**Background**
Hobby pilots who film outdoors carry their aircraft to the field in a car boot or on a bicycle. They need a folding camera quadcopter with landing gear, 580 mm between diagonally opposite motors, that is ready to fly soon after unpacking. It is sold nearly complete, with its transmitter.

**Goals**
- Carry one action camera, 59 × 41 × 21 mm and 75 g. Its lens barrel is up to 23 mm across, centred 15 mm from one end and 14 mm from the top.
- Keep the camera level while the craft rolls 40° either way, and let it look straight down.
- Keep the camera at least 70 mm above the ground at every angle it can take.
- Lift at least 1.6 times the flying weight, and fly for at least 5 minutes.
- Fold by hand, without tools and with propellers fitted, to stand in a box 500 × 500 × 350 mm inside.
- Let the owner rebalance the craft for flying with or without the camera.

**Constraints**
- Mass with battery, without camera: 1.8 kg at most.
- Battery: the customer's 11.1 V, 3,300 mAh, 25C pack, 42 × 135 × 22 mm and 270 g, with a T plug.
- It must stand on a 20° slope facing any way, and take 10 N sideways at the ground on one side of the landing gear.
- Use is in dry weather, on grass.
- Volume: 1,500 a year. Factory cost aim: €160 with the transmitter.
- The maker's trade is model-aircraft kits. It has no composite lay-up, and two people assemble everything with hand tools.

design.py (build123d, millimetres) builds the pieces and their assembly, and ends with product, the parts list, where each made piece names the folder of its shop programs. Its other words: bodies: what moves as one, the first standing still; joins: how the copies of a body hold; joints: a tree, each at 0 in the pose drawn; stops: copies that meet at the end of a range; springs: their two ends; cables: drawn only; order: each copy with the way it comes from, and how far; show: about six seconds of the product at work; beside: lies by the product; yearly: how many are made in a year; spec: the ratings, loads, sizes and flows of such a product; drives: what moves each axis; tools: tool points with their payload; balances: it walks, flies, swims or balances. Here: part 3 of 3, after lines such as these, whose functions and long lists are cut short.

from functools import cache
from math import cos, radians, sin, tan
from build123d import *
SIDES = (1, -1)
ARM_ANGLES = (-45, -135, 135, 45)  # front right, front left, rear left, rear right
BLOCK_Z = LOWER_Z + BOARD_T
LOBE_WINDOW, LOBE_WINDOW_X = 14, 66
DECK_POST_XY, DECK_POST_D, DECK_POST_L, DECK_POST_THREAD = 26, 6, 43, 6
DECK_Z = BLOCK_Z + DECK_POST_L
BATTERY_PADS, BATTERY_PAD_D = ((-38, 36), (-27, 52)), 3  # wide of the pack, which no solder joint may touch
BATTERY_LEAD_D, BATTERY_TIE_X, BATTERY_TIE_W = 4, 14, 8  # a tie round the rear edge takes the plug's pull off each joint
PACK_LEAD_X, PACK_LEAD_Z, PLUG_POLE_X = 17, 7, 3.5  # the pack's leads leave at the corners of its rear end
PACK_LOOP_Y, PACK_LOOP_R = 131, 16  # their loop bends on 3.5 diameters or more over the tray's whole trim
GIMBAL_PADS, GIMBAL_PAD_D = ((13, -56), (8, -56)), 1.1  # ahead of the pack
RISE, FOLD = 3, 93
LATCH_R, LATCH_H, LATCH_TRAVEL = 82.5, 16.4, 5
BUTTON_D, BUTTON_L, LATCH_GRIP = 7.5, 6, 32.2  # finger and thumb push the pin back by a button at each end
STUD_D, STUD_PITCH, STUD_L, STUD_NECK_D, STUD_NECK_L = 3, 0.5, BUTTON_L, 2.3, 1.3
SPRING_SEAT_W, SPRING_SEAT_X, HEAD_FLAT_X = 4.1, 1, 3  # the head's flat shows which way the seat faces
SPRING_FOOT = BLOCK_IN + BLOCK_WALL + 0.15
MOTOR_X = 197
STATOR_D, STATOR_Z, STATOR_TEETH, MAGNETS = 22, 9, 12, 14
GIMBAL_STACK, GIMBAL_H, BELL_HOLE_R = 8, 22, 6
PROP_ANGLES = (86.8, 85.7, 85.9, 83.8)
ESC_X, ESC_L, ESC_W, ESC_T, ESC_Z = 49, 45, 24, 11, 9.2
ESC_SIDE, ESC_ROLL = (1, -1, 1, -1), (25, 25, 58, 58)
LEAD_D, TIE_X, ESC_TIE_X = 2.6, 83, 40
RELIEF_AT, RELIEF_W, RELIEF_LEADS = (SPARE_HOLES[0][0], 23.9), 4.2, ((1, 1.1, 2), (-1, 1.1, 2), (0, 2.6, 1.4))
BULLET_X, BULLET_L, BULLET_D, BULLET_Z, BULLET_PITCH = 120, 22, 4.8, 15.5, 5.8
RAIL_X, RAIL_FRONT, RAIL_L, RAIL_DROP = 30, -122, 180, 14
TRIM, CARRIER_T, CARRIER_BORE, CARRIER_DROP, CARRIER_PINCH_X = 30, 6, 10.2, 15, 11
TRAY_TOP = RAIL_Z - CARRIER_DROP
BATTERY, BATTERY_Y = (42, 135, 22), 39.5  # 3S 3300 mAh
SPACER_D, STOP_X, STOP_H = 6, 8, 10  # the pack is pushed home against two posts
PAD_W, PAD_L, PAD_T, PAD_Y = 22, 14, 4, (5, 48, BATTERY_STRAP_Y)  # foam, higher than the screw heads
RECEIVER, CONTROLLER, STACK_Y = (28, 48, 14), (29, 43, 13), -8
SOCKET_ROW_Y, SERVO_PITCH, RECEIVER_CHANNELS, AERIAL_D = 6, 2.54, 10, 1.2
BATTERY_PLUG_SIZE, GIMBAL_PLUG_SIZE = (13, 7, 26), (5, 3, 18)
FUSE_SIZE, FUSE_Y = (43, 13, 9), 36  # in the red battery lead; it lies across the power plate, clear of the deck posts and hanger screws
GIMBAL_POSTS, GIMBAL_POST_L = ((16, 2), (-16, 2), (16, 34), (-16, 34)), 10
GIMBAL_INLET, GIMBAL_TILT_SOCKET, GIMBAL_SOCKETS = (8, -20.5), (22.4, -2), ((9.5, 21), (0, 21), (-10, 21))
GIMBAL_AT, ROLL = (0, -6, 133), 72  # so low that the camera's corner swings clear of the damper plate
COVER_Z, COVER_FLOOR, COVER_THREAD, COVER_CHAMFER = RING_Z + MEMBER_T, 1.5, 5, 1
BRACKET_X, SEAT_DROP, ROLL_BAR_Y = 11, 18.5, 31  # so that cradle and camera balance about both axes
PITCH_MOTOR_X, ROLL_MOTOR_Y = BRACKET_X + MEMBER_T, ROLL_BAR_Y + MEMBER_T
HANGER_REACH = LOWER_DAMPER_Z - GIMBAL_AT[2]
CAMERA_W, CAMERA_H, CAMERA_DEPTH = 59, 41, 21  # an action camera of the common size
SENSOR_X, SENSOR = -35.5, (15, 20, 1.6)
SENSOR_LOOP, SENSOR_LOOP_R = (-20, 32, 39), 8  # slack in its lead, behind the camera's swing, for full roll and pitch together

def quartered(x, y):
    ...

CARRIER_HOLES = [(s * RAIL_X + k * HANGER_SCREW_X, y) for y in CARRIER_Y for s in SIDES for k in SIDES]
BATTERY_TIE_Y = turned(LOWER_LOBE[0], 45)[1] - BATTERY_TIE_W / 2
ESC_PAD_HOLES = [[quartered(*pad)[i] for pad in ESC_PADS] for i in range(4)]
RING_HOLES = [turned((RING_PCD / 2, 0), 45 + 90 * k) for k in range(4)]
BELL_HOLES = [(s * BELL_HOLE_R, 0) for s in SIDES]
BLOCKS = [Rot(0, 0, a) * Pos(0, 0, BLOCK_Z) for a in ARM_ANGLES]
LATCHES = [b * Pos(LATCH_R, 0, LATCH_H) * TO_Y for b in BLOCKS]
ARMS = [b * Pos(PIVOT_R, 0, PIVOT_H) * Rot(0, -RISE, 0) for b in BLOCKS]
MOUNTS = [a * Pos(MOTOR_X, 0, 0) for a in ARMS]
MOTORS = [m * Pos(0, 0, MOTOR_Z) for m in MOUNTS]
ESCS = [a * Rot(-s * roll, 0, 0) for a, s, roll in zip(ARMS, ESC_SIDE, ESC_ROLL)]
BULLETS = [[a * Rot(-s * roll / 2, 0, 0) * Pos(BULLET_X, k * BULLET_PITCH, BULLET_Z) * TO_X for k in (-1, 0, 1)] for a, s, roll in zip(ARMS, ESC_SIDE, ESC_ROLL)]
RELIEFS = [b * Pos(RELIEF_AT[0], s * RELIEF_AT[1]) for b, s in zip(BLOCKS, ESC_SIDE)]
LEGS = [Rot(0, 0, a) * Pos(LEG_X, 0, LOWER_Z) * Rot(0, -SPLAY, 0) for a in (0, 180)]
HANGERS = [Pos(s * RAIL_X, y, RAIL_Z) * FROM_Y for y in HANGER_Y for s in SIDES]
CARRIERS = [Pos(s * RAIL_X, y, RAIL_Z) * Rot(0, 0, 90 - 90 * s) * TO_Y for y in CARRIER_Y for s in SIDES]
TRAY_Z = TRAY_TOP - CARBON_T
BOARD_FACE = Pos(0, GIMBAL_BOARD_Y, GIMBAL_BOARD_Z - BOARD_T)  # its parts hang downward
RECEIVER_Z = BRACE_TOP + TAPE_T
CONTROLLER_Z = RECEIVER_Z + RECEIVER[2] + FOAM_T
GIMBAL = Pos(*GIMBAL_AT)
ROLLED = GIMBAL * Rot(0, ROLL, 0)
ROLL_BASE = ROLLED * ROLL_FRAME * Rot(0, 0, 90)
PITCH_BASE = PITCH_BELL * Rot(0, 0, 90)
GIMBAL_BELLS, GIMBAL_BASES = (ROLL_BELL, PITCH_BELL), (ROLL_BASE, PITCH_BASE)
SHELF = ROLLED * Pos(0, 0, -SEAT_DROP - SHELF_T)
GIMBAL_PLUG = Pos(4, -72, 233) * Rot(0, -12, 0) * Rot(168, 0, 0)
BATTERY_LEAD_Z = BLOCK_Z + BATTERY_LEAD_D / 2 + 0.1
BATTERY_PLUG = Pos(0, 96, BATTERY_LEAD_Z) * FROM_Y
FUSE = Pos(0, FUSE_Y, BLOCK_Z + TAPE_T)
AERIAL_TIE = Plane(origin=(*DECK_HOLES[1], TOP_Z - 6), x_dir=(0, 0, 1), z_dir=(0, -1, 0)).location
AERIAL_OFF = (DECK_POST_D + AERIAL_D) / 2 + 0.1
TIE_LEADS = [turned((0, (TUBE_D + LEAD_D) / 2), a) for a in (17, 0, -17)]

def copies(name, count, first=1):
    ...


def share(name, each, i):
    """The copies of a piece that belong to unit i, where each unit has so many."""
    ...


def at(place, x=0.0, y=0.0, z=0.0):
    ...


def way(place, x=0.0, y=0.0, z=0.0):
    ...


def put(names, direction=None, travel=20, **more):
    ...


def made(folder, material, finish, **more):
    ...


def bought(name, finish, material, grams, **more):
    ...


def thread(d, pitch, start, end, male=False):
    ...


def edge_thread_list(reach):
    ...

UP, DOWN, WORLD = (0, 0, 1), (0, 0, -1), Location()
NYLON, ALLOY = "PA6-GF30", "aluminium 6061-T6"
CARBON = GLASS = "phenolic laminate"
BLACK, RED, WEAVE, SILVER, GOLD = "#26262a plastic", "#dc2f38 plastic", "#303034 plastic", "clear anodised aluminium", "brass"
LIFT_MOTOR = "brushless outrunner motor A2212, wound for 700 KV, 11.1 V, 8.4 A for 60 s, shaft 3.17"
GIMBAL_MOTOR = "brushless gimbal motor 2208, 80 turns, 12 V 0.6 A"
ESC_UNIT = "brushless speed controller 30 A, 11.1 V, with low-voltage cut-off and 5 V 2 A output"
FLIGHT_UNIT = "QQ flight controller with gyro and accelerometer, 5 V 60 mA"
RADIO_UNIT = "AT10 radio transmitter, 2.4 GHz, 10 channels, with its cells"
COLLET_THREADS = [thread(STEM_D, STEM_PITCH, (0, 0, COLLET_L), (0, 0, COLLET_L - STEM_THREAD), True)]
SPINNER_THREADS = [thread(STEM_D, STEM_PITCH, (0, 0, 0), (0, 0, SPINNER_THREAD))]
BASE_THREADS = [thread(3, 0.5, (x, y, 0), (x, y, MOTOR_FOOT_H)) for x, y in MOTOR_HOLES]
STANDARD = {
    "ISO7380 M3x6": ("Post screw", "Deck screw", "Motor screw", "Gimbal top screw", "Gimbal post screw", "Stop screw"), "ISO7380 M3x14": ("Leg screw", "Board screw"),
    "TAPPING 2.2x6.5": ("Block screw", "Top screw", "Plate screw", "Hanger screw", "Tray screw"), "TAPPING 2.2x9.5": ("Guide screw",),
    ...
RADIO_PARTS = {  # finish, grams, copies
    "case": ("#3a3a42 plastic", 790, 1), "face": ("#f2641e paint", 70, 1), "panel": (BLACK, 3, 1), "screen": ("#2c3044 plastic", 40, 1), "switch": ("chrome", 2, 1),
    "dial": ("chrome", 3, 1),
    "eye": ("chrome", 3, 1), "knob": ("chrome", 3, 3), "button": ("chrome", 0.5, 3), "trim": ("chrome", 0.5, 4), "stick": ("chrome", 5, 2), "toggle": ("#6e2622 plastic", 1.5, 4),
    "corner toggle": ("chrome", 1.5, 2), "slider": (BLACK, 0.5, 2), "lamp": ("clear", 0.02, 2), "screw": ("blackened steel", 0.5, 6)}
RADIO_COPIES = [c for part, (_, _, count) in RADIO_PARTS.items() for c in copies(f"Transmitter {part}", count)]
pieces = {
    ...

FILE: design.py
    "Top plate": made("top_plate", "FR4", BLACK),
    "Deck": made("deck", "FR4", BLACK),
    "Gimbal board": made("gimbal_board", "FR4", BLACK),
    "Deck post": made("deck_post", ALLOY, "black anodised", threads=[thread(3, 0.5, (0, 0, z), (0, 0, z + s * DECK_POST_THREAD)) for z, s in ((0, 1), (DECK_POST_L, -1))]),
    "Hinge block": made("hinge_block", NYLON, "#b8222e plastic"),
    "Root socket": made("root_socket", NYLON, BLACK),
    "Latch pin": made("latch_pin", "steel C45", "blackened steel",
                      threads=[thread(STUD_D, STUD_PITCH, (0, 0, LATCH_GRIP / 2 + STUD_L), (0, 0, LATCH_GRIP / 2 + STUD_NECK_L), True)]),
    "Latch button": made("latch_button", ALLOY, "black anodised", threads=[thread(STUD_D, STUD_PITCH, (0, 0, 0), (0, 0, BUTTON_L))]),
    "Latch spring": made("latch_spring", "stainless steel 304", "stainless steel"),
    "Arm tube": made("arm_tube", CARBON, WEAVE),
    "Red motor mount": made("motor_mount", NYLON, RED),
    "Black motor mount": made("motor_mount", NYLON, BLACK),
    "Red mount cap": made("mount_cap", NYLON, RED),
    "Black mount cap": made("mount_cap", NYLON, BLACK),
    "Motor plate": made("motor_plate", CARBON, WEAVE),
    "Collet": made("collet", ALLOY, "aluminium", threads=COLLET_THREADS),
    "Spinner": made("spinner", ALLOY, "aluminium", threads=SPINNER_THREADS),
    # The clockwise rotors have left-hand threads, so that every propeller's drag tightens its spinner; listed without their hand
    "Left-hand collet": made("left_collet", ALLOY, "aluminium", threads=COLLET_THREADS),
    "Left-hand spinner": made("left_spinner", ALLOY, "aluminium", threads=SPINNER_THREADS),
    "Drive washer": made("drive_washer", ALLOY, "aluminium"),
    "Propeller CW": made("propeller_cw", NYLON, "#46464e plastic"),
    "Propeller CCW": made("propeller_ccw", NYLON, "#46464e plastic"),
    "Leg bracket": made("leg_bracket", NYLON, BLACK),
    "Leg brace": made("leg_brace", GLASS, BLACK),
    "Strut": made("strut", CARBON, WEAVE),
    "Tee half": made("tee_half", NYLON, BLACK),
    "Skid": made("skid", CARBON, WEAVE),
    "Skid cap": made("skid_cap", "rubber EPDM", "black rubber"),
    "Rail": made("rail", CARBON, WEAVE),
    "Rail hanger": made("rail_hanger", NYLON, BLACK),
    "Tray clamp": made("tray_clamp", NYLON, BLACK),
    "Payload tray": made("payload_tray", GLASS, BLACK),
    "Upper damper plate": made("upper_damper_plate", ALLOY, SILVER),
    "Lower damper plate": made("lower_damper_plate", ALLOY, SILVER),
    "Gimbal hanger": made("gimbal_hanger", ALLOY, SILVER, threads=edge_thread_list(HANGER_REACH)),
    "Roll bar": made("roll_bar", ALLOY, SILVER),
    "Pitch arm": made("pitch_arm", ALLOY, SILVER, threads=edge_thread_list(ROLL_BAR_Y)),
    "Tray bracket": made("tray_bracket", ALLOY, SILVER, threads=edge_thread_list(SEAT_DROP)),
    "Camera tray": made("camera_tray", ALLOY, SILVER),
    "Motor cover": made("motor_cover", ALLOY, SILVER, threads=[thread(2, 0.4, (x, y, 0), (x, y, COVER_THREAD)) for x, y in RING_HOLES]),
    "Lens frame": made("lens_frame", "acetal (POM)", BLACK),
    "Motor base": bought(LIFT_MOTOR, GOLD, "aluminium", 5.5, threads=BASE_THREADS),
    "Motor stator": bought(LIFT_MOTOR, "steel", "electrical steel", 11),
    "Motor winding": bought(LIFT_MOTOR, "copper", "copper", 8),
    "Motor bearing": bought(LIFT_MOTOR, "steel", "bearing steel", 0.5),
    "Motor magnet ring": bought(LIFT_MOTOR, "chrome", "steel", 15),
    "Motor bell": bought(LIFT_MOTOR, GOLD, "aluminium", 4),
    "Motor shaft": bought(LIFT_MOTOR, "steel", "steel", 2.5),
    "Gimbal motor base": bought(GIMBAL_MOTOR, GOLD, "aluminium", 5, threads=BASE_THREADS),
    "Gimbal motor stator": bought(GIMBAL_MOTOR, "steel", "electrical steel", 8),
    "Gimbal motor winding": bought(GIMBAL_MOTOR, "copper", "copper", 7),
    "Gimbal motor bearing": bought(GIMBAL_MOTOR, "steel", "bearing steel", 0.5),
    "Gimbal motor magnet ring": bought(GIMBAL_MOTOR, "chrome", "steel", 11),
    "Gimbal motor bell": bought(GIMBAL_MOTOR, GOLD, "aluminium", 3.5, threads=[thread(2, 0.4, (x, y, GIMBAL_H), (x, y, GIMBAL_H - 3)) for x, y in BELL_HOLES]),
    "Gimbal motor shaft": bought(GIMBAL_MOTOR, "steel", "steel", 1.5),
    "ESC": bought(ESC_UNIT, BLACK, "circuit board in shrink sleeve", 24),
    "ESC heat plate": bought(ESC_UNIT, "aluminium", "aluminium", 1),
    "ESC tape": bought("double-sided foam tape 9 x 35", "black foam", "foam", 0.1),
    "Receiver tape": bought("double-sided foam tape 24 x 32", "black foam", "foam", 0.2),
    "Fuse tape": bought("double-sided foam tape 11 x 36", "black foam", "foam", 0.1),
    "Controller foam": bought("double-sided damping foam 24 x 36", "black foam", "foam", 0.4),
    "Sensor tape": bought("double-sided foam tape 13 x 18", "black foam", "foam", 0.1),
    "Battery pad": bought("self-adhesive foam pad 22 x 14 x 4", "black foam", "foam", 0.3),
    "Lead tie": bought("cable tie 2.5 x 100, nylon, 80 N", "white plastic", "pa66", 0.3, flexible=True),
    "ESC tie": bought("cable tie 2.5 x 160, nylon, 80 N", "white plastic", "pa66", 0.4, flexible=True),
    **{name: bought("cable tie 2.5 x 100, nylon, black, 80 N", BLACK, "pa66", 0.1, flexible=True) for name in ("Relief tie", "Battery lead tie", "Aerial tie")},
    "Bullet connector": bought("bullet connector pair 3.5 mm, 40 A, sleeved", BLACK, "brass", 1.2),
    "Battery": bought("lithium polymer battery pack 3S 11.1 V 3300 mAh 25C, with balance lead", "#303034 plastic", "lithium polymer", 270),
    "Battery stop": bought("nylon round spacer M3 x 10, threaded, outside 6", BLACK, "pa66", 0.25, threads=[thread(3, 0.5, (0, 0, 0), (0, 0, STOP_H))]),
    "Battery strap": bought("hook-and-loop strap 20 x 200", "black fabric", "fabric", 3),
    "Battery plug": bought("T plug and socket, 2 poles, 60 A", RED, "nylon", 4),
    "Battery fuse": bought("strip fuse 60 A slow-blow, 32 V, 41 x 12, soldered into its lead and sleeved", BLACK, "nylon", 6),
    "Gimbal plug": bought("JST RCY plug and socket, 2 poles, 3 A", RED, "nylon", 1),
    "Receiver": bought("R10D radio receiver with its aerial, 2.4 GHz, 10 PWM channels, 5 V 40 mA", BLACK, "ABS", 14),
    "Flight controller case": bought(FLIGHT_UNIT, "clear", "PC", 6),
    "Flight controller board": bought(FLIGHT_UNIT, BLACK, "FR4", 7),
    "Gimbal sensor": bought("MPU-6050 gyro and accelerometer module, 5 V 5 mA", "#1c3c8c plastic", "FR4", 2),
    "Camera strap": bought("hook-and-loop strap 20 x 200", "#3c4cd8 fabric", "fabric", 2),
    "Grommet": bought("rubber grommet for a 12 mm hole, 12 x 9.7, 4.4 mm panel", "black rubber", "rubber", 0.7),
    "Rail plug": bought("ribbed end plug for tube 10 x 1", "black rubber", "TPE", 0.6),
    "Damper ball": bought("gimbal damping ball 16 x 16, for 8 mm holes", "black rubber", "silicone", 1.8),
    "Gimbal post": bought("aluminium round spacer M3 x 10, threaded, outside 6", "aluminium", "aluminium", 0.6, threads=[thread(3, 0.5, (0, 0, 0), (0, 0, GIMBAL_POST_L))]),
    "Board spacer": bought("aluminium round spacer M3 x 5, plain, outside 6", "aluminium", "aluminium", 0.3),
    **{name: {"bought": size} for size, names in STANDARD.items() for name in names},

    **{f"Transmitter {part}": bought(RADIO_UNIT, finish, "ABS", grams) for part, (finish, grams, _) in RADIO_PARTS.items()},
}

CORNERS = ("front right", "front left", "rear left", "rear right")
MOUNT_COPIES = copies("Red motor mount", 2) + copies("Black motor mount", 2)
CAP_COPIES = copies("Red mount cap", 2) + copies("Black mount cap", 2)
PROP_COPIES, COLLET_COPIES, SPINNER_COPIES = [[f"{name}-{k}" for k in (1, 2) for name in hands] for hands in (
    ("Propeller CW", "Propeller CCW"), ("Left-hand collet", "Collet"), ("Left-hand spinner", "Spinner"))]
TIE_COPIES = ("Lead tie-1", "ESC tie-1", "Lead tie-2", "Lead tie-3")
SPIN = (-1, 1, -1, 1)
# Hover takes 4,500 rpm: 4.9 A in a winding, 3.5 A from the pack. Wound for 1000 rpm/V, a motor would draw 22 A at full throttle, so it is wound
# for 700, whatever the radio, the mixer or a calibration asks. At 11.1 V that is 6,000 rpm, the motor's 8.4 A and 7.5 N a rotor
# (1.8 times the weight with a camera), and 34 A from the pack; a fresh pack gives 10 A, 8.5 N and 39 A.
ROTOR_RPM = 6000
THRUST, HINGE_MOMENT = 8.5, 4  # N of one rotor at full throttle on a fresh pack; N m that a locked arm holds
TRIMMED = 21  # so far forward, the tray balances the craft with its pack and camera
STOW = [round(a + 90 + lean - p, 1) for a, p, lean in zip(ARM_ANGLES, PROP_ANGLES, (-21, 15, 15, 15))]  # each propeller lies across its arm to fold
STOW = [round((turn + 90) % 180 - 90, 1) for turn in STOW]


def motor_parts(kind, i):
    """The copies that stand with a motor's base, and those that turn with its bell."""
    return ([f"{kind} {part}-{i + 1}" for part in ("base", "stator", "winding")] + share(f"{kind} bearing", 2, i),
            [f"{kind} {part}-{i + 1}" for part in ("bell", "magnet ring", "shaft")])


bodies, joins, joints, stops, springs, drives = {"frame": ["Power plate-1"]}, [], [], [], [], []
for i, corner in enumerate(CORNERS):
    n, arm, rotor, catch = i + 1, f"{corner} arm", f"{corner} rotor", f"{corner} latch"
    fixed, turning = motor_parts("Motor", i)
    bodies[arm] = [f"{name}-{n}" for name in ("Root socket", "Arm tube", "Pinch screw", "Pinch nut", "Motor plate", "ESC", "ESC heat plate", "ESC tape")]
    bodies[arm] += [c for name in ("Clamp screw", "Clamp nut", "Plate screw", "Motor screw") for c in share(name, 4, i)]
    bodies[arm] += [MOUNT_COPIES[i], CAP_COPIES[i], TIE_COPIES[i], *share("Bullet connector", 3, i), *fixed]
    bodies[rotor] = turning + [COLLET_COPIES[i], f"Drive washer-{n}", PROP_COPIES[i], SPINNER_COPIES[i]]
    bodies[catch] = [f"Latch pin-{n}", f"Latch button-{n}"]
    joins += [[f"Root socket-{n}", f"Arm tube-{n}", "clamp"], [MOUNT_COPIES[i], f"Arm tube-{n}", "clamp"], [CAP_COPIES[i], f"Arm tube-{n}", "clamp"],
              [COLLET_COPIES[i], f"Motor shaft-{n}", "clamp"],  # shut by the drive washer's cone, not by a screw across the slit
              [f"ESC tape-{n}", f"Arm tube-{n}", "glue"], [f"ESC-{n}", f"ESC tape-{n}", "glue"], [TIE_COPIES[i], f"Arm tube-{n}", "tie"],
              [f"Relief tie-{n}", "Power plate-1", "tie"]]
    joints += [
        {"name": catch, "type": "slide", "on": "frame", "moves": catch, "at": at(LATCHES[i]), "axis": way(BLOCKS[i], x=-1), "range": [0, LATCH_TRAVEL]},  # 0: wedged
        {"name": f"{corner} fold", "type": "hinge", "on": "frame", "moves": arm, "at": at(ARMS[i]), "axis": way(ARMS[i], y=1), "range": [0, FOLD],
         "after": {catch: LATCH_TRAVEL, rotor: STOW[i]}, "holds_by": [f"Latch pin-{n}", f"Root socket-{n}"]},
        {"name": rotor, "type": "hinge", "on": arm, "moves": rotor, "at": at(MOTORS[i]), "axis": way(MOTORS[i], z=1)}]
    stops += [{"joint": f"{corner} fold", "at": end, "between": [f"Root socket-{n}", f"Hinge block-{n}"]} for end in (0, FOLD)]
    stops += [{"joint": catch, "at": end, "between": [f"Latch pin-{n}", f"{against}-{n}"]} for end, against in ((0, "Root socket"), (LATCH_TRAVEL, "Hinge block"))]
    springs.append({"copy": f"Latch spring-{n}", "from": ["frame", at(BLOCKS[i], SPRING_FOOT, 0, LATCH_H)], "to": [catch, at(BLOCKS[i], LATCH_R - SPRING_SEAT_X, 0, LATCH_H)]})
    drives.append({"joint": rotor, "by": [f"Motor stator-{n}", f"Motor magnet ring-{n}"], "rated": 0.09, "peak": 0.11, "speed": ROTOR_RPM * 360 // 60})

roll_base, roll_bell = motor_parts("Gimbal motor", 0)
pitch_base, pitch_bell = motor_parts("Gimbal motor", 1)
bodies["payload"] = ["Payload tray-1", "Battery-1", "Battery strap-1", "Gimbal plug-1", "Upper damper plate-1", "Gimbal board-1", "Lower damper plate-1", "Gimbal hanger-1",
                     "Motor cover-1", *roll_bell, *copies("Battery pad", len(PAD_Y)), *copies("Tray screw", len(CARRIER_HOLES))]
bodies["payload"] += [c for name in ("Battery stop", "Stop screw", "Gimbal hanger screw", "Bell screw") for c in copies(name, 2)]
bodies["payload"] += [c for name in ("Tray clamp", "Trim screw", "Trim nut", "Gimbal post", "Gimbal top screw", "Gimbal post screw", "Board spacer", "Board screw",
                                     "Board nut", "Damper ball", "Cover screw") for c in copies(name, 4)]
joints.append({"name": "payload trim", "type": "slide", "on": "frame", "moves": "payload", "at": at(CARRIERS[0]), "axis": [0, -1, 0], "range": [0, TRIM],
               "holds_by": ["Tray clamp-1", "Rail-1"]})
stops += [{"joint": "payload trim", "at": end, "between": [f"Tray clamp-{n}", f"Grommet-{n}"]} for end, n in ((0, 3), (TRIM, 1))]
bodies["gimbal yoke"] = ["Roll bar-1", "Pitch arm-1", "Motor cover-2", *roll_base, *pitch_bell,
                         *copies("Corner screw", 2), *share("Disc screw", 2, 0), *share("Cover screw", 4, 1), *share("Bell screw", 2, 1)]
bodies["camera seat"] = ["Tray bracket-1", "Camera tray-1", "Camera strap-1", "Lens frame-1", "Sensor tape-1", "Gimbal sensor-1", *pitch_base,
                         *share("Disc screw", 2, 1), *copies("Camera tray screw", 2)]
joints += [
    {"name": "gimbal roll", "type": "hinge", "on": "payload", "moves": "gimbal yoke", "at": at(GIMBAL, y=ROLL_MOTOR_Y + STATOR_Z), "axis": [0, 1, 0], "range": [-ROLL - 45, 0]},
    {"name": "gimbal pitch", "type": "hinge", "on": "gimbal yoke", "moves": "camera seat", "at": at(ROLLED, PITCH_MOTOR_X + STATOR_Z), "axis": way(ROLLED, x=1),
     "range": [-45, 90]}]
for n, name in enumerate(("gimbal roll", "gimbal pitch"), 1):
    drives.append({"joint": name, "by": [f"Gimbal motor stator-{n}", f"Gimbal motor magnet ring-{n}"], "rated": 0.03, "peak": 0.04, "speed": 200})
for i in range(2):
    n = i + 1
    joins += [[f"Leg bracket-{n}", f"Strut-{n}", "clamp"]] + [[half, f"Strut-{n}", "clamp"] for half in share("Tee half", 2, i)]
    joins += [[cap, f"Skid-{n}", "press"] for cap in share("Skid cap", 2, i)]
    joins += [[f"Rail plug-{n}", f"Rail-{n}", "press"], [f"Battery lead tie-{n}", "Power plate-1", "tie"]]
for k in range(len(HANGERS)):
    joins += [[f"Grommet-{k + 1}", f"Rail hanger-{k + 1}", "snap"], [f"Grommet-{k + 1}", f"Rail-{k % 2 + 1}", "press"]]
joins += [[pad, "Payload tray-1", "glue"] for pad in copies("Battery pad", len(PAD_Y))]
joins += [[ball, plate, "snap"] for ball in copies("Damper ball", 4) for plate in ("Upper damper plate-1", "Lower damper plate-1")]
joins += [["Fuse tape-1", "Power plate-1", "glue"], ["Battery fuse-1", "Fuse tape-1", "glue"]]
joins += [["Receiver tape-1", "Leg brace-1", "glue"], ["Receiver-1", "Receiver tape-1", "glue"], ["Controller foam-1", "Receiver-1", "glue"], ["Aerial tie-1", "Deck post-2", "tie"],
          ["Flight controller case-1", "Controller foam-1", "glue"], ["Sensor tape-1", "Camera tray-1", "glue"], ["Gimbal sensor-1", "Sensor tape-1", "glue"]]
# The straps run through slots and close on themselves by hook and loop; the camera strap's ends are doubled back through the lens frame
joins += [["Battery strap-1", "Battery-1", "tie"], ["Camera strap-1", "Camera tray-1", "tie"], ["Camera strap-1", "Lens frame-1", "sew"]]


def spot(body, place, point, heading):
    return [body, at(place, *point), way(place, *heading)]


def lead(d, colour, *spots):
    return {"d": d, "finish": f"{colour} rubber", "through": list(spots)}


def arm_leads(i):
    arm, esc, s = f"{CORNERS[i]} arm", ESCS[i], ESC_SIDE[i]
    sx, sy = quartered(1, 1)[i]
    out, leads = (1, 0, 0), []
    for k, (bullet, tied, colour) in enumerate(zip(BULLETS[i], TIE_LEADS, ("red", "yellow", "black"))):
        y, vent = k - 1, MOTORS[i] * Rot(0, 0, 180 + 45 * s)
        leads.append(lead(LEAD_D, "#4a6cf0", spot(arm, esc, (ESC_X + ESC_L / 2, 3.6 * y, ESC_Z + 2), out), spot(arm, esc, (TIE_X, *tied), out), spot(arm, bullet, (0, 0, 0), UP)))
        leads.append(lead(1.6, colour, spot(arm, bullet, (0, 0, BULLET_L), UP), spot(arm, MOUNTS[i], (-34, 1.8 * y - 6 * s, 14), (1, -0.5 * s, -0.4)),
                          spot(arm, vent, (15.5, -1.7 * y, 2.2), (-1, 0, -0.1)), spot(arm, vent, (7.3, -1.7 * y, 7.4), (-0.3, 0, 1))))
    *power, signal = [(d, spot("frame", RELIEFS[i], (0, -s * y, z), (-1, 0, 0))) for y, z, d in RELIEF_LEADS]
    for k, (colour, pad, (d, tied)) in enumerate(zip(("red", "black"), ESC_PAD_HOLES[i], power)):
        leads.append(lead(d, colour, spot(arm, esc, (ESC_X - ESC_L / 2, 8.5 * s, ESC_Z + 4.6 - 2.6 * k), (-1, 1.1 * s, 0)),
                          spot(arm, ARMS[i], (4, (29 + 2 * k) * s, 5 - 3 * k), (-1, 0.2 * s, -0.3)), tied,
                          spot("frame", WORLD, (pad[0] + 5 * sx, pad[1] + (3 - 4 * k) * sy, BLOCK_Z + 4.5), (-sx, 0, 0)), spot("frame", WORLD, (*pad, BLOCK_Z), DOWN)))
    leads.append(lead(signal[0], "orange", spot(arm, esc, (ESC_X - ESC_L / 2, 8.5 * s, ESC_Z + 6.8), (-1, 1.1 * s, 0)),
                      spot(arm, ARMS[i], (4, 32 * s, 9), (-1, 0.2 * s, -0.3)), signal[1], spot("frame", WORLD, (50 * sx, 18 * sy, BLOCK_Z + 13), (-sx, -0.6 * sy, 0.6)),
                      spot("frame", WORLD, (sx * CONTROLLER[0] / 2, STACK_Y + SOCKET_ROW_Y + 3 * sy, CONTROLLER_Z + 8), (-sx, 0, 0))))
    return leads


def supply_leads():
    loop, end, level = Pos(0, PACK_LOOP_Y, BATTERY_LEAD_Z - PACK_LOOP_R), FUSE_SIZE[0] / 2, FUSE_SIZE[2] / 2
    to_fuse = [spot("frame", FUSE, (end, 20.5, level - 3), (1, -0.1, 0.05)), spot("frame", FUSE, (end + 10.3, 10.2, level - 1.3), (0, -1, 0.1)),
               spot("frame", FUSE, (end, 0, level), (-1, 0, 0))]
    to_plate = [spot("frame", WORLD, (*BATTERY_PADS[1], BATTERY_LEAD_Z), (-1, -0.4, 0))]
    leads = [lead(BATTERY_LEAD_D, "red", spot("frame", FUSE, (-end, 0, level), (-1, 0, 0)), spot("frame", WORLD, (*BATTERY_PADS[0], BATTERY_LEAD_Z), (-1, 0, 0)))]
    for s, colour, landing, tap in zip(SIDES, ("red", "black"), (to_fuse, to_plate), GIMBAL_PADS):
        leads += [
            lead(BATTERY_LEAD_D, colour, spot("payload", WORLD, (s * PACK_LEAD_X, BATTERY_Y + BATTERY[1] / 2, TRAY_TOP + PACK_LEAD_Z), (0, 1, 0)),
                 spot("payload", loop, (s * PACK_LEAD_X, 0, -PACK_LOOP_R), (0, 1, 0)),
                 spot("payload", loop, (s * (PACK_LEAD_X + PLUG_POLE_X) / 2, PACK_LOOP_R, 0), (s * (PLUG_POLE_X - PACK_LEAD_X), 0, 2 * PACK_LOOP_R)),
                 spot("payload", loop, (s * PLUG_POLE_X, 0, PACK_LOOP_R), (0, -1, 0)), spot("frame", BATTERY_PLUG, (s * PLUG_POLE_X, 0, 0), UP)),
            lead(BATTERY_LEAD_D, colour, spot("frame", BATTERY_PLUG, (s * PLUG_POLE_X, 0, BATTERY_PLUG_SIZE[2]), UP),
                 spot("frame", WORLD, (s * BATTERY_TIE_X, BATTERY_TIE_Y, BATTERY_LEAD_Z), (s, -0.15, 0)), *landing),
            lead(1.4, colour, spot("frame", WORLD, (*tap, BLOCK_Z), UP), spot("frame", WORLD, (5 + s, -62 + s, 264), (-0.6, -1, 0)),
                 spot("payload", GIMBAL_PLUG, (1.2 * s, 0, 0), UP)),
            lead(1.4, colour, spot("payload", GIMBAL_PLUG, (1.2 * s, 0, GIMBAL_PLUG_SIZE[2]), UP), spot("payload", WORLD, (8 + s, -62, 200), (0, 1, -0.4)),
                 spot("payload", BOARD_FACE, (GIMBAL_INLET[0] + s, GIMBAL_INLET[1] - 12, -2.5), (0, 1, 0)),
                 spot("payload", BOARD_FACE, (GIMBAL_INLET[0] + s, GIMBAL_INLET[1] - 1, -2.5), (0, 1, 0)))]
    return leads


def radio_leads():
    """Aileron, elevator, throttle, rudder and mode to the flight controller; tilt through a lobe's window to the gimbal; and the aerial."""
    out, back, side, level = (1, 0, 0), (-1, 0, 0), RECEIVER[0] / 2 - 1, RECEIVER_Z + RECEIVER[2] / 2
    channels = [STACK_Y + SOCKET_ROW_Y + (k - (RECEIVER_CHANNELS - 1) / 2) * SERVO_PITCH for k in range(RECEIVER_CHANNELS)]
    tilt_x, tilt_y = GIMBAL_TILT_SOCKET
    return [
        *(lead(1.4, "white", spot("frame", WORLD, (side, y, level), out), spot("frame", WORLD, (side + 9, y, level + 7), UP),
               spot("frame", WORLD, (CONTROLLER[0] / 2, y, CONTROLLER_Z + 4.5), back)) for y in channels[3:8]),
        lead(1.4, "white", spot("frame", WORLD, (side, channels[0], level), out), spot("frame", WORLD, (33, -23, level - 2), (0.5, -1, -0.1)),
             spot("frame", BLOCKS[0], (LOBE_WINDOW_X - 2, 2, 0), (0.6, 0.2, -1)), spot("payload", WORLD, (50, -24, TRAY_Z - 6), (0, 0.7, -1)),
             spot("payload", BOARD_FACE, (tilt_x + 12, tilt_y, -2), back), spot("payload", BOARD_FACE, (tilt_x + 1, tilt_y, -2), back)),
        lead(AERIAL_D, "grey", spot("frame", WORLD, (-9, STACK_Y - RECEIVER[1] / 2, RECEIVER_Z + 5), (0, -1, 0)), spot("frame", WORLD, (-18, -38, level), (-1, 0.3, 0.4)),
             spot("frame", AERIAL_TIE, (0, 0, AERIAL_OFF), out), spot("frame", WORLD, (-20, -44, DECK_Z - 4), (0.5, -1, 0.2)))]


def gimbal_leads():
    yoke, seat, window = "gimbal yoke", "camera seat", HANGER_REACH - 2
    roll, pitch, sensor = [spot("payload", BOARD_FACE, (x, y, -2.5), DOWN) for x, y in GIMBAL_SOCKETS]
    roll_vent, pitch_vent = ROLL_BASE * Rot(0, 0, 45), PITCH_BASE * Rot(0, 0, -45)
    loop = [GIMBAL * Pos(*SENSOR_LOOP) * Rot(0, -a, 0) for a in (0, 90, 180)]
    return [
        lead(1.5, "white", roll, spot("payload", GIMBAL, (9.5, 24.5, window), (0.1, 0.1, -1)), spot("payload", GIMBAL, (20, 37.5, 27), (0.5, 0.3, -1)),
             spot(yoke, roll_vent, (17, 0, 2.2), (-1, 0, 0)), spot(yoke, roll_vent, (7.3, 0, 7.4), (-0.3, 0, 1))),
        lead(1.5, "white", pitch, spot("payload", GIMBAL, (0, 24, window), (0.1, 0.1, -1)), spot("payload", GIMBAL, (12, 29.5, 33), (0.4, 0, -1)),
             spot(yoke, ROLLED, (10, 29, 18), (1, 0, -0.6)), spot(yoke, ROLLED, (18.5, 27, 0), (0, 0, -1)), spot(seat, pitch_vent, (20, 0, 3.3), (-1, 0, -0.3)),
             spot(seat, pitch_vent, (7.3, 0, 7.4), (-0.3, 0, 1))),
        lead(1.5, "green", sensor, spot("payload", GIMBAL, (-9, 24, window), (-0.1, 0.4, -1)),
             *(spot("payload", turn, (0, 0, SENSOR_LOOP_R), (-1, 0, 0)) for turn in loop), spot("payload", GIMBAL, (6, 29.5, 28), (0.5, 0, -1)),
             spot(yoke, ROLLED, (-4, 29, 4), (0, 0, -1)), spot(seat, SHELF, (-26, 23, -4), (-1, -0.5, -0.2)), spot(seat, SHELF, (SENSOR_X, SENSOR[1] / 2, -3.6), (0, -1, 0)))]


# Supply: the 3S pack gives 11.1 V and up to 82 A; 41 A at most go through the 60 A T plug and the red lead's 60 A fuse (12 AWG) to the power plate's two pours.
#   11.1 V, 10 A each at full throttle: four 30 A speed controllers (18 AWG); each drives its motor by three leads and bullet connectors.
#   11.1 V, 1.3 A: the gimbal board, through a 2.5 A fuse and the red plug; its two bridges drive the roll and pitch motors (a three-core lead each).
#   5 V, 2 A from the speed controllers: flight controller (60 mA, by the three-core signal leads) and receiver (40 mA, by five three-core PWM leads).
#   5 V, 40 mA from the gimbal board's regulator: its processor, its USB port and the tray's sensor (four-core lead). The receiver's tilt channel has a lead to it.
# There is no switch, brake or encoder: the radio disarms the motors, and the T plug isolates the craft.
# Nothing may cut the motors in flight, so the fuse is slow and the pack has no protection chip: the speed controllers throttle back at 3 V a cell,
# and the pack is taken out and charged through its balance lead, which is not drawn
cables = [c for i in range(4) for c in arm_leads(i)] + supply_leads() + radio_leads() + gimbal_leads()


def arm_steps(i):
    n, a = i + 1, ARMS[i]
    up, down, out = way(a, z=1), way(a, z=-1), way(a, x=1)
    return [put(f"Arm tube-{n}"), put(f"Root socket-{n}", way(a, x=-1), 30), put(f"Pinch screw-{n}", way(a, y=-1)), put(f"Pinch nut-{n}", way(a, y=1)),
            put(MOUNT_COPIES[i], up), put(CAP_COPIES[i], down), put(share("Clamp nut", 4, i), down), put(share("Clamp screw", 4, i), up),
            put(f"Motor plate-{n}", up), put(share("Plate screw", 4, i), up), put(sum(motor_parts("Motor", i), []), up, 30), put(share("Motor screw", 4, i), down),
            put(f"ESC tape-{n}", way(ESCS[i], z=1)), put([f"ESC-{n}", f"ESC heat plate-{n}"], way(ESCS[i], z=1)), put(TIE_COPIES[i], in_place="tied"),
            put(share("Bullet connector", 3, i), way(BULLETS[i][0], x=-1))]


def leg_steps(i):
    n, (outer, inner) = i + 1, share("Tee half", 2, i)
    out, back = way(LEGS[i], x=1), way(LEGS[i], x=-1)
    return [put(outer), put(f"Skid-{n}", back), put(f"Strut-{n}", back), put(inner, back), put(share("Tee screw", 2, i) + [f"Skid screw-{n}"], out, 25),
            put(share("Tee nut", 3, i), back),
            put(f"Skid cap-{2 * i + 1}", (0, -1, 0), 35), put(f"Skid cap-{2 * i + 2}", (0, 1, 0), 35)]


def gimbal_motor_steps(i, member):
    """The motor goes into its cover, and the cover onto the ring."""
    out, back = way(GIMBAL_BELLS[i], z=1), way(GIMBAL_BELLS[i], z=-1)
    return [put(f"Motor cover-{i + 1}"), put(sum(motor_parts("Gimbal motor", i), []), back, 30), put(share("Bell screw", 2, i), out), put(member, back),
            put(share("Cover screw", 4, i), back)]


order = [put("Power plate-1"), put(copies("Hinge block", 4), UP), put(copies("Block screw", 16), DOWN)]
for i in range(4):
    n, b = i + 1, BLOCKS[i]
    order += [put(f"Latch pin-{n}", way(b, y=-1), 42), put(f"Latch button-{n}", way(b, y=1), 10), put(f"Latch spring-{n}", UP), put(f"Guide screw-{n}", way(b, x=-1), 12)]
for i, corner in enumerate(CORNERS):
    n, b = i + 1, BLOCKS[i]
    order += [{"group": f"{corner} arm", "steps": arm_steps(i)}, put(f"@{corner} arm", way(b, x=1), 45), put(f"Pivot bolt-{n}", way(b, y=-1), 38),
              put(f"Pivot nut-{n}", way(b, y=1), 12)]
order += [put(copies("Relief tie", 4), in_place="tied"), put(copies("Rail hanger", 4), DOWN), put(copies("Hanger screw", 8), UP), put(copies("Grommet", 4), (0, -1, 0), 12),
          put(copies("Leg bracket", 2), DOWN), put("Leg brace-1", UP, 40), put(copies("Leg screw", 8), UP), put(copies("Leg nut", 8), DOWN, 8),
          put(copies("Deck post", 4), UP), put(copies("Post screw", 4), DOWN),
          put("Fuse tape-1", UP), put("Battery fuse-1", UP), put("Receiver tape-1", UP), put("Receiver-1", UP), put("Controller foam-1", UP), put(["Flight controller case-1", "Flight controller board-1"], UP),
          put(["Aerial tie-1", *copies("Battery lead tie", 2)], in_place="tied"),
          put("Top plate-1", UP, 30), put(copies("Top screw", 16), UP), put("Deck-1", UP), put(copies("Deck screw", 4), UP)]
for i in range(2):
    order += [{"group": f"leg {i + 1}", "steps": leg_steps(i)}, put(f"@leg {i + 1}", way(LEGS[i], z=-1), 40), put(f"Strut screw-{i + 1}", way(LEGS[i], y=-1), 14),
              put(f"Strut nut-{i + 1}", way(LEGS[i], y=1), 8)]
order += [
    {"group": "pitch drive", "steps": gimbal_motor_steps(1, "Pitch arm-1") + [put("Tray bracket-1", way(ROLLED, x=-1)), put(share("Disc screw", 2, 1), way(ROLLED, x=-1))]},
    {"group": "gimbal", "steps": gimbal_motor_steps(0, "Gimbal hanger-1") + [
        put("Roll bar-1", (0, -1, 0)), put(share("Disc screw", 2, 0), (0, -1, 0)), put("@pitch drive", (0, -1, 0), 40), put(copies("Corner screw", 2), (0, 1, 0), 10),
        put("Camera tray-1", way(ROLLED, z=-1)), put(copies("Camera tray screw", 2), way(ROLLED, z=-1)), put("Sensor tape-1", way(ROLLED, z=-1)),
        put("Gimbal sensor-1", way(ROLLED, z=-1)),
        put("Camera strap-1", in_place="threaded"), put("Lens frame-1", (0, -1, 0)), put("Lower damper plate-1", UP), put(copies("Gimbal hanger screw", 2), UP),
        put(copies("Damper ball", 4), UP)]},
    {"group": "payload", "steps": [
        put("Upper damper plate-1"), put(copies("Gimbal post", 4), UP), put(copies("Gimbal post screw", 4), DOWN), put(copies("Board screw", 4), UP),
        put(copies("Board spacer", 4), DOWN),
        put("Gimbal board-1", DOWN), put(copies("Board nut", 4), DOWN),
        {"group": "tray", "steps": [put("Payload tray-1"), put(copies("Tray clamp", 4), UP), put(copies("Tray screw", 8), DOWN), put(copies("Trim nut", 4), UP),
                                    put(copies("Trim screw", 4), DOWN), put(copies("Battery stop", 2), UP), put(copies("Stop screw", 2), DOWN)]},
        put("@tray", UP), put(copies("Gimbal top screw", 4), UP), put(copies("Battery pad", len(PAD_Y)), UP), put("@gimbal", DOWN, 30)]},
    put("@payload", DOWN, 40), put(copies("Rail", 2), (0, -1, 0), RAIL_L), put(copies("Rail plug", 2), (0, -1, 0)), put("Gimbal plug-1", (0, -1, 0)),
    put("Battery-1", (0, 1, 0), 150), put("Battery strap-1", in_place="threaded"), put("Battery plug-1", (0, 1, 0))]
for i in range(4):
    order += [put(name, way(MOTORS[i], z=1), 25) for name in (COLLET_COPIES[i], f"Drive washer-{i + 1}", PROP_COPIES[i], SPINNER_COPIES[i])]
order.append(put(RADIO_COPIES, UP))


def rotors(turns):
    return {f"{corner} rotor": 360 * turns * s + stow for corner, s, stow in zip(CORNERS, SPIN, STOW)}


def on_arms(joint, value):
    return {f"{corner} {joint}": value for corner in CORNERS}


product = {
    "name": "Folding 580 mm camera quadcopter",
    "yearly": 1500,
    "pieces": pieces, "bodies": bodies, "joins": joins, "joints": joints, "stops": stops, "springs": springs, "drives": drives, "cables": cables, "order": order,
    "tools": [{"on": "Camera tray-1", "at": at(ROLLED, BRACKET_X - CAMERA_W / 2, 0, CAMERA_H / 2 - SEAT_DROP), "payload_kg": 0.075}],
    "balances": True,
    "beside": RADIO_COPIES,
    "show": [{"move": {"payload trim": TRIMMED}, "seconds": 0.4},
             {"move": {"gimbal roll": -ROLL, **rotors(1)}, "seconds": 0.8},
             {"move": {"gimbal pitch": 85, **rotors(4)}, "seconds": 1, "steady": True},
             {"move": {"gimbal pitch": -20, "gimbal roll": -ROLL - 30, **rotors(7)}, "seconds": 1, "steady": True},
             {"move": {"gimbal pitch": 0, "gimbal roll": -ROLL, **rotors(8)}, "seconds": 0.8},
             {"move": on_arms("latch", LATCH_TRAVEL), "seconds": 0.3},
             {"move": on_arms("fold", FOLD), "seconds": 1.4},
             {"move": on_arms("fold", 0), "seconds": 1.2},
             {"move": on_arms("latch", 0), "seconds": 0.3}],
    "spec": {"grams": 1600, "volts": 11.1,
             "loads": [{"on": "Spinner-1", "newtons": THRUST, "way": list(UP)},
                       *({"on": "Motor plate-2", "newtons": round(1000 * HINGE_MOMENT / MOTOR_X), "way": list(push)} for push in (UP, DOWN))]},
}
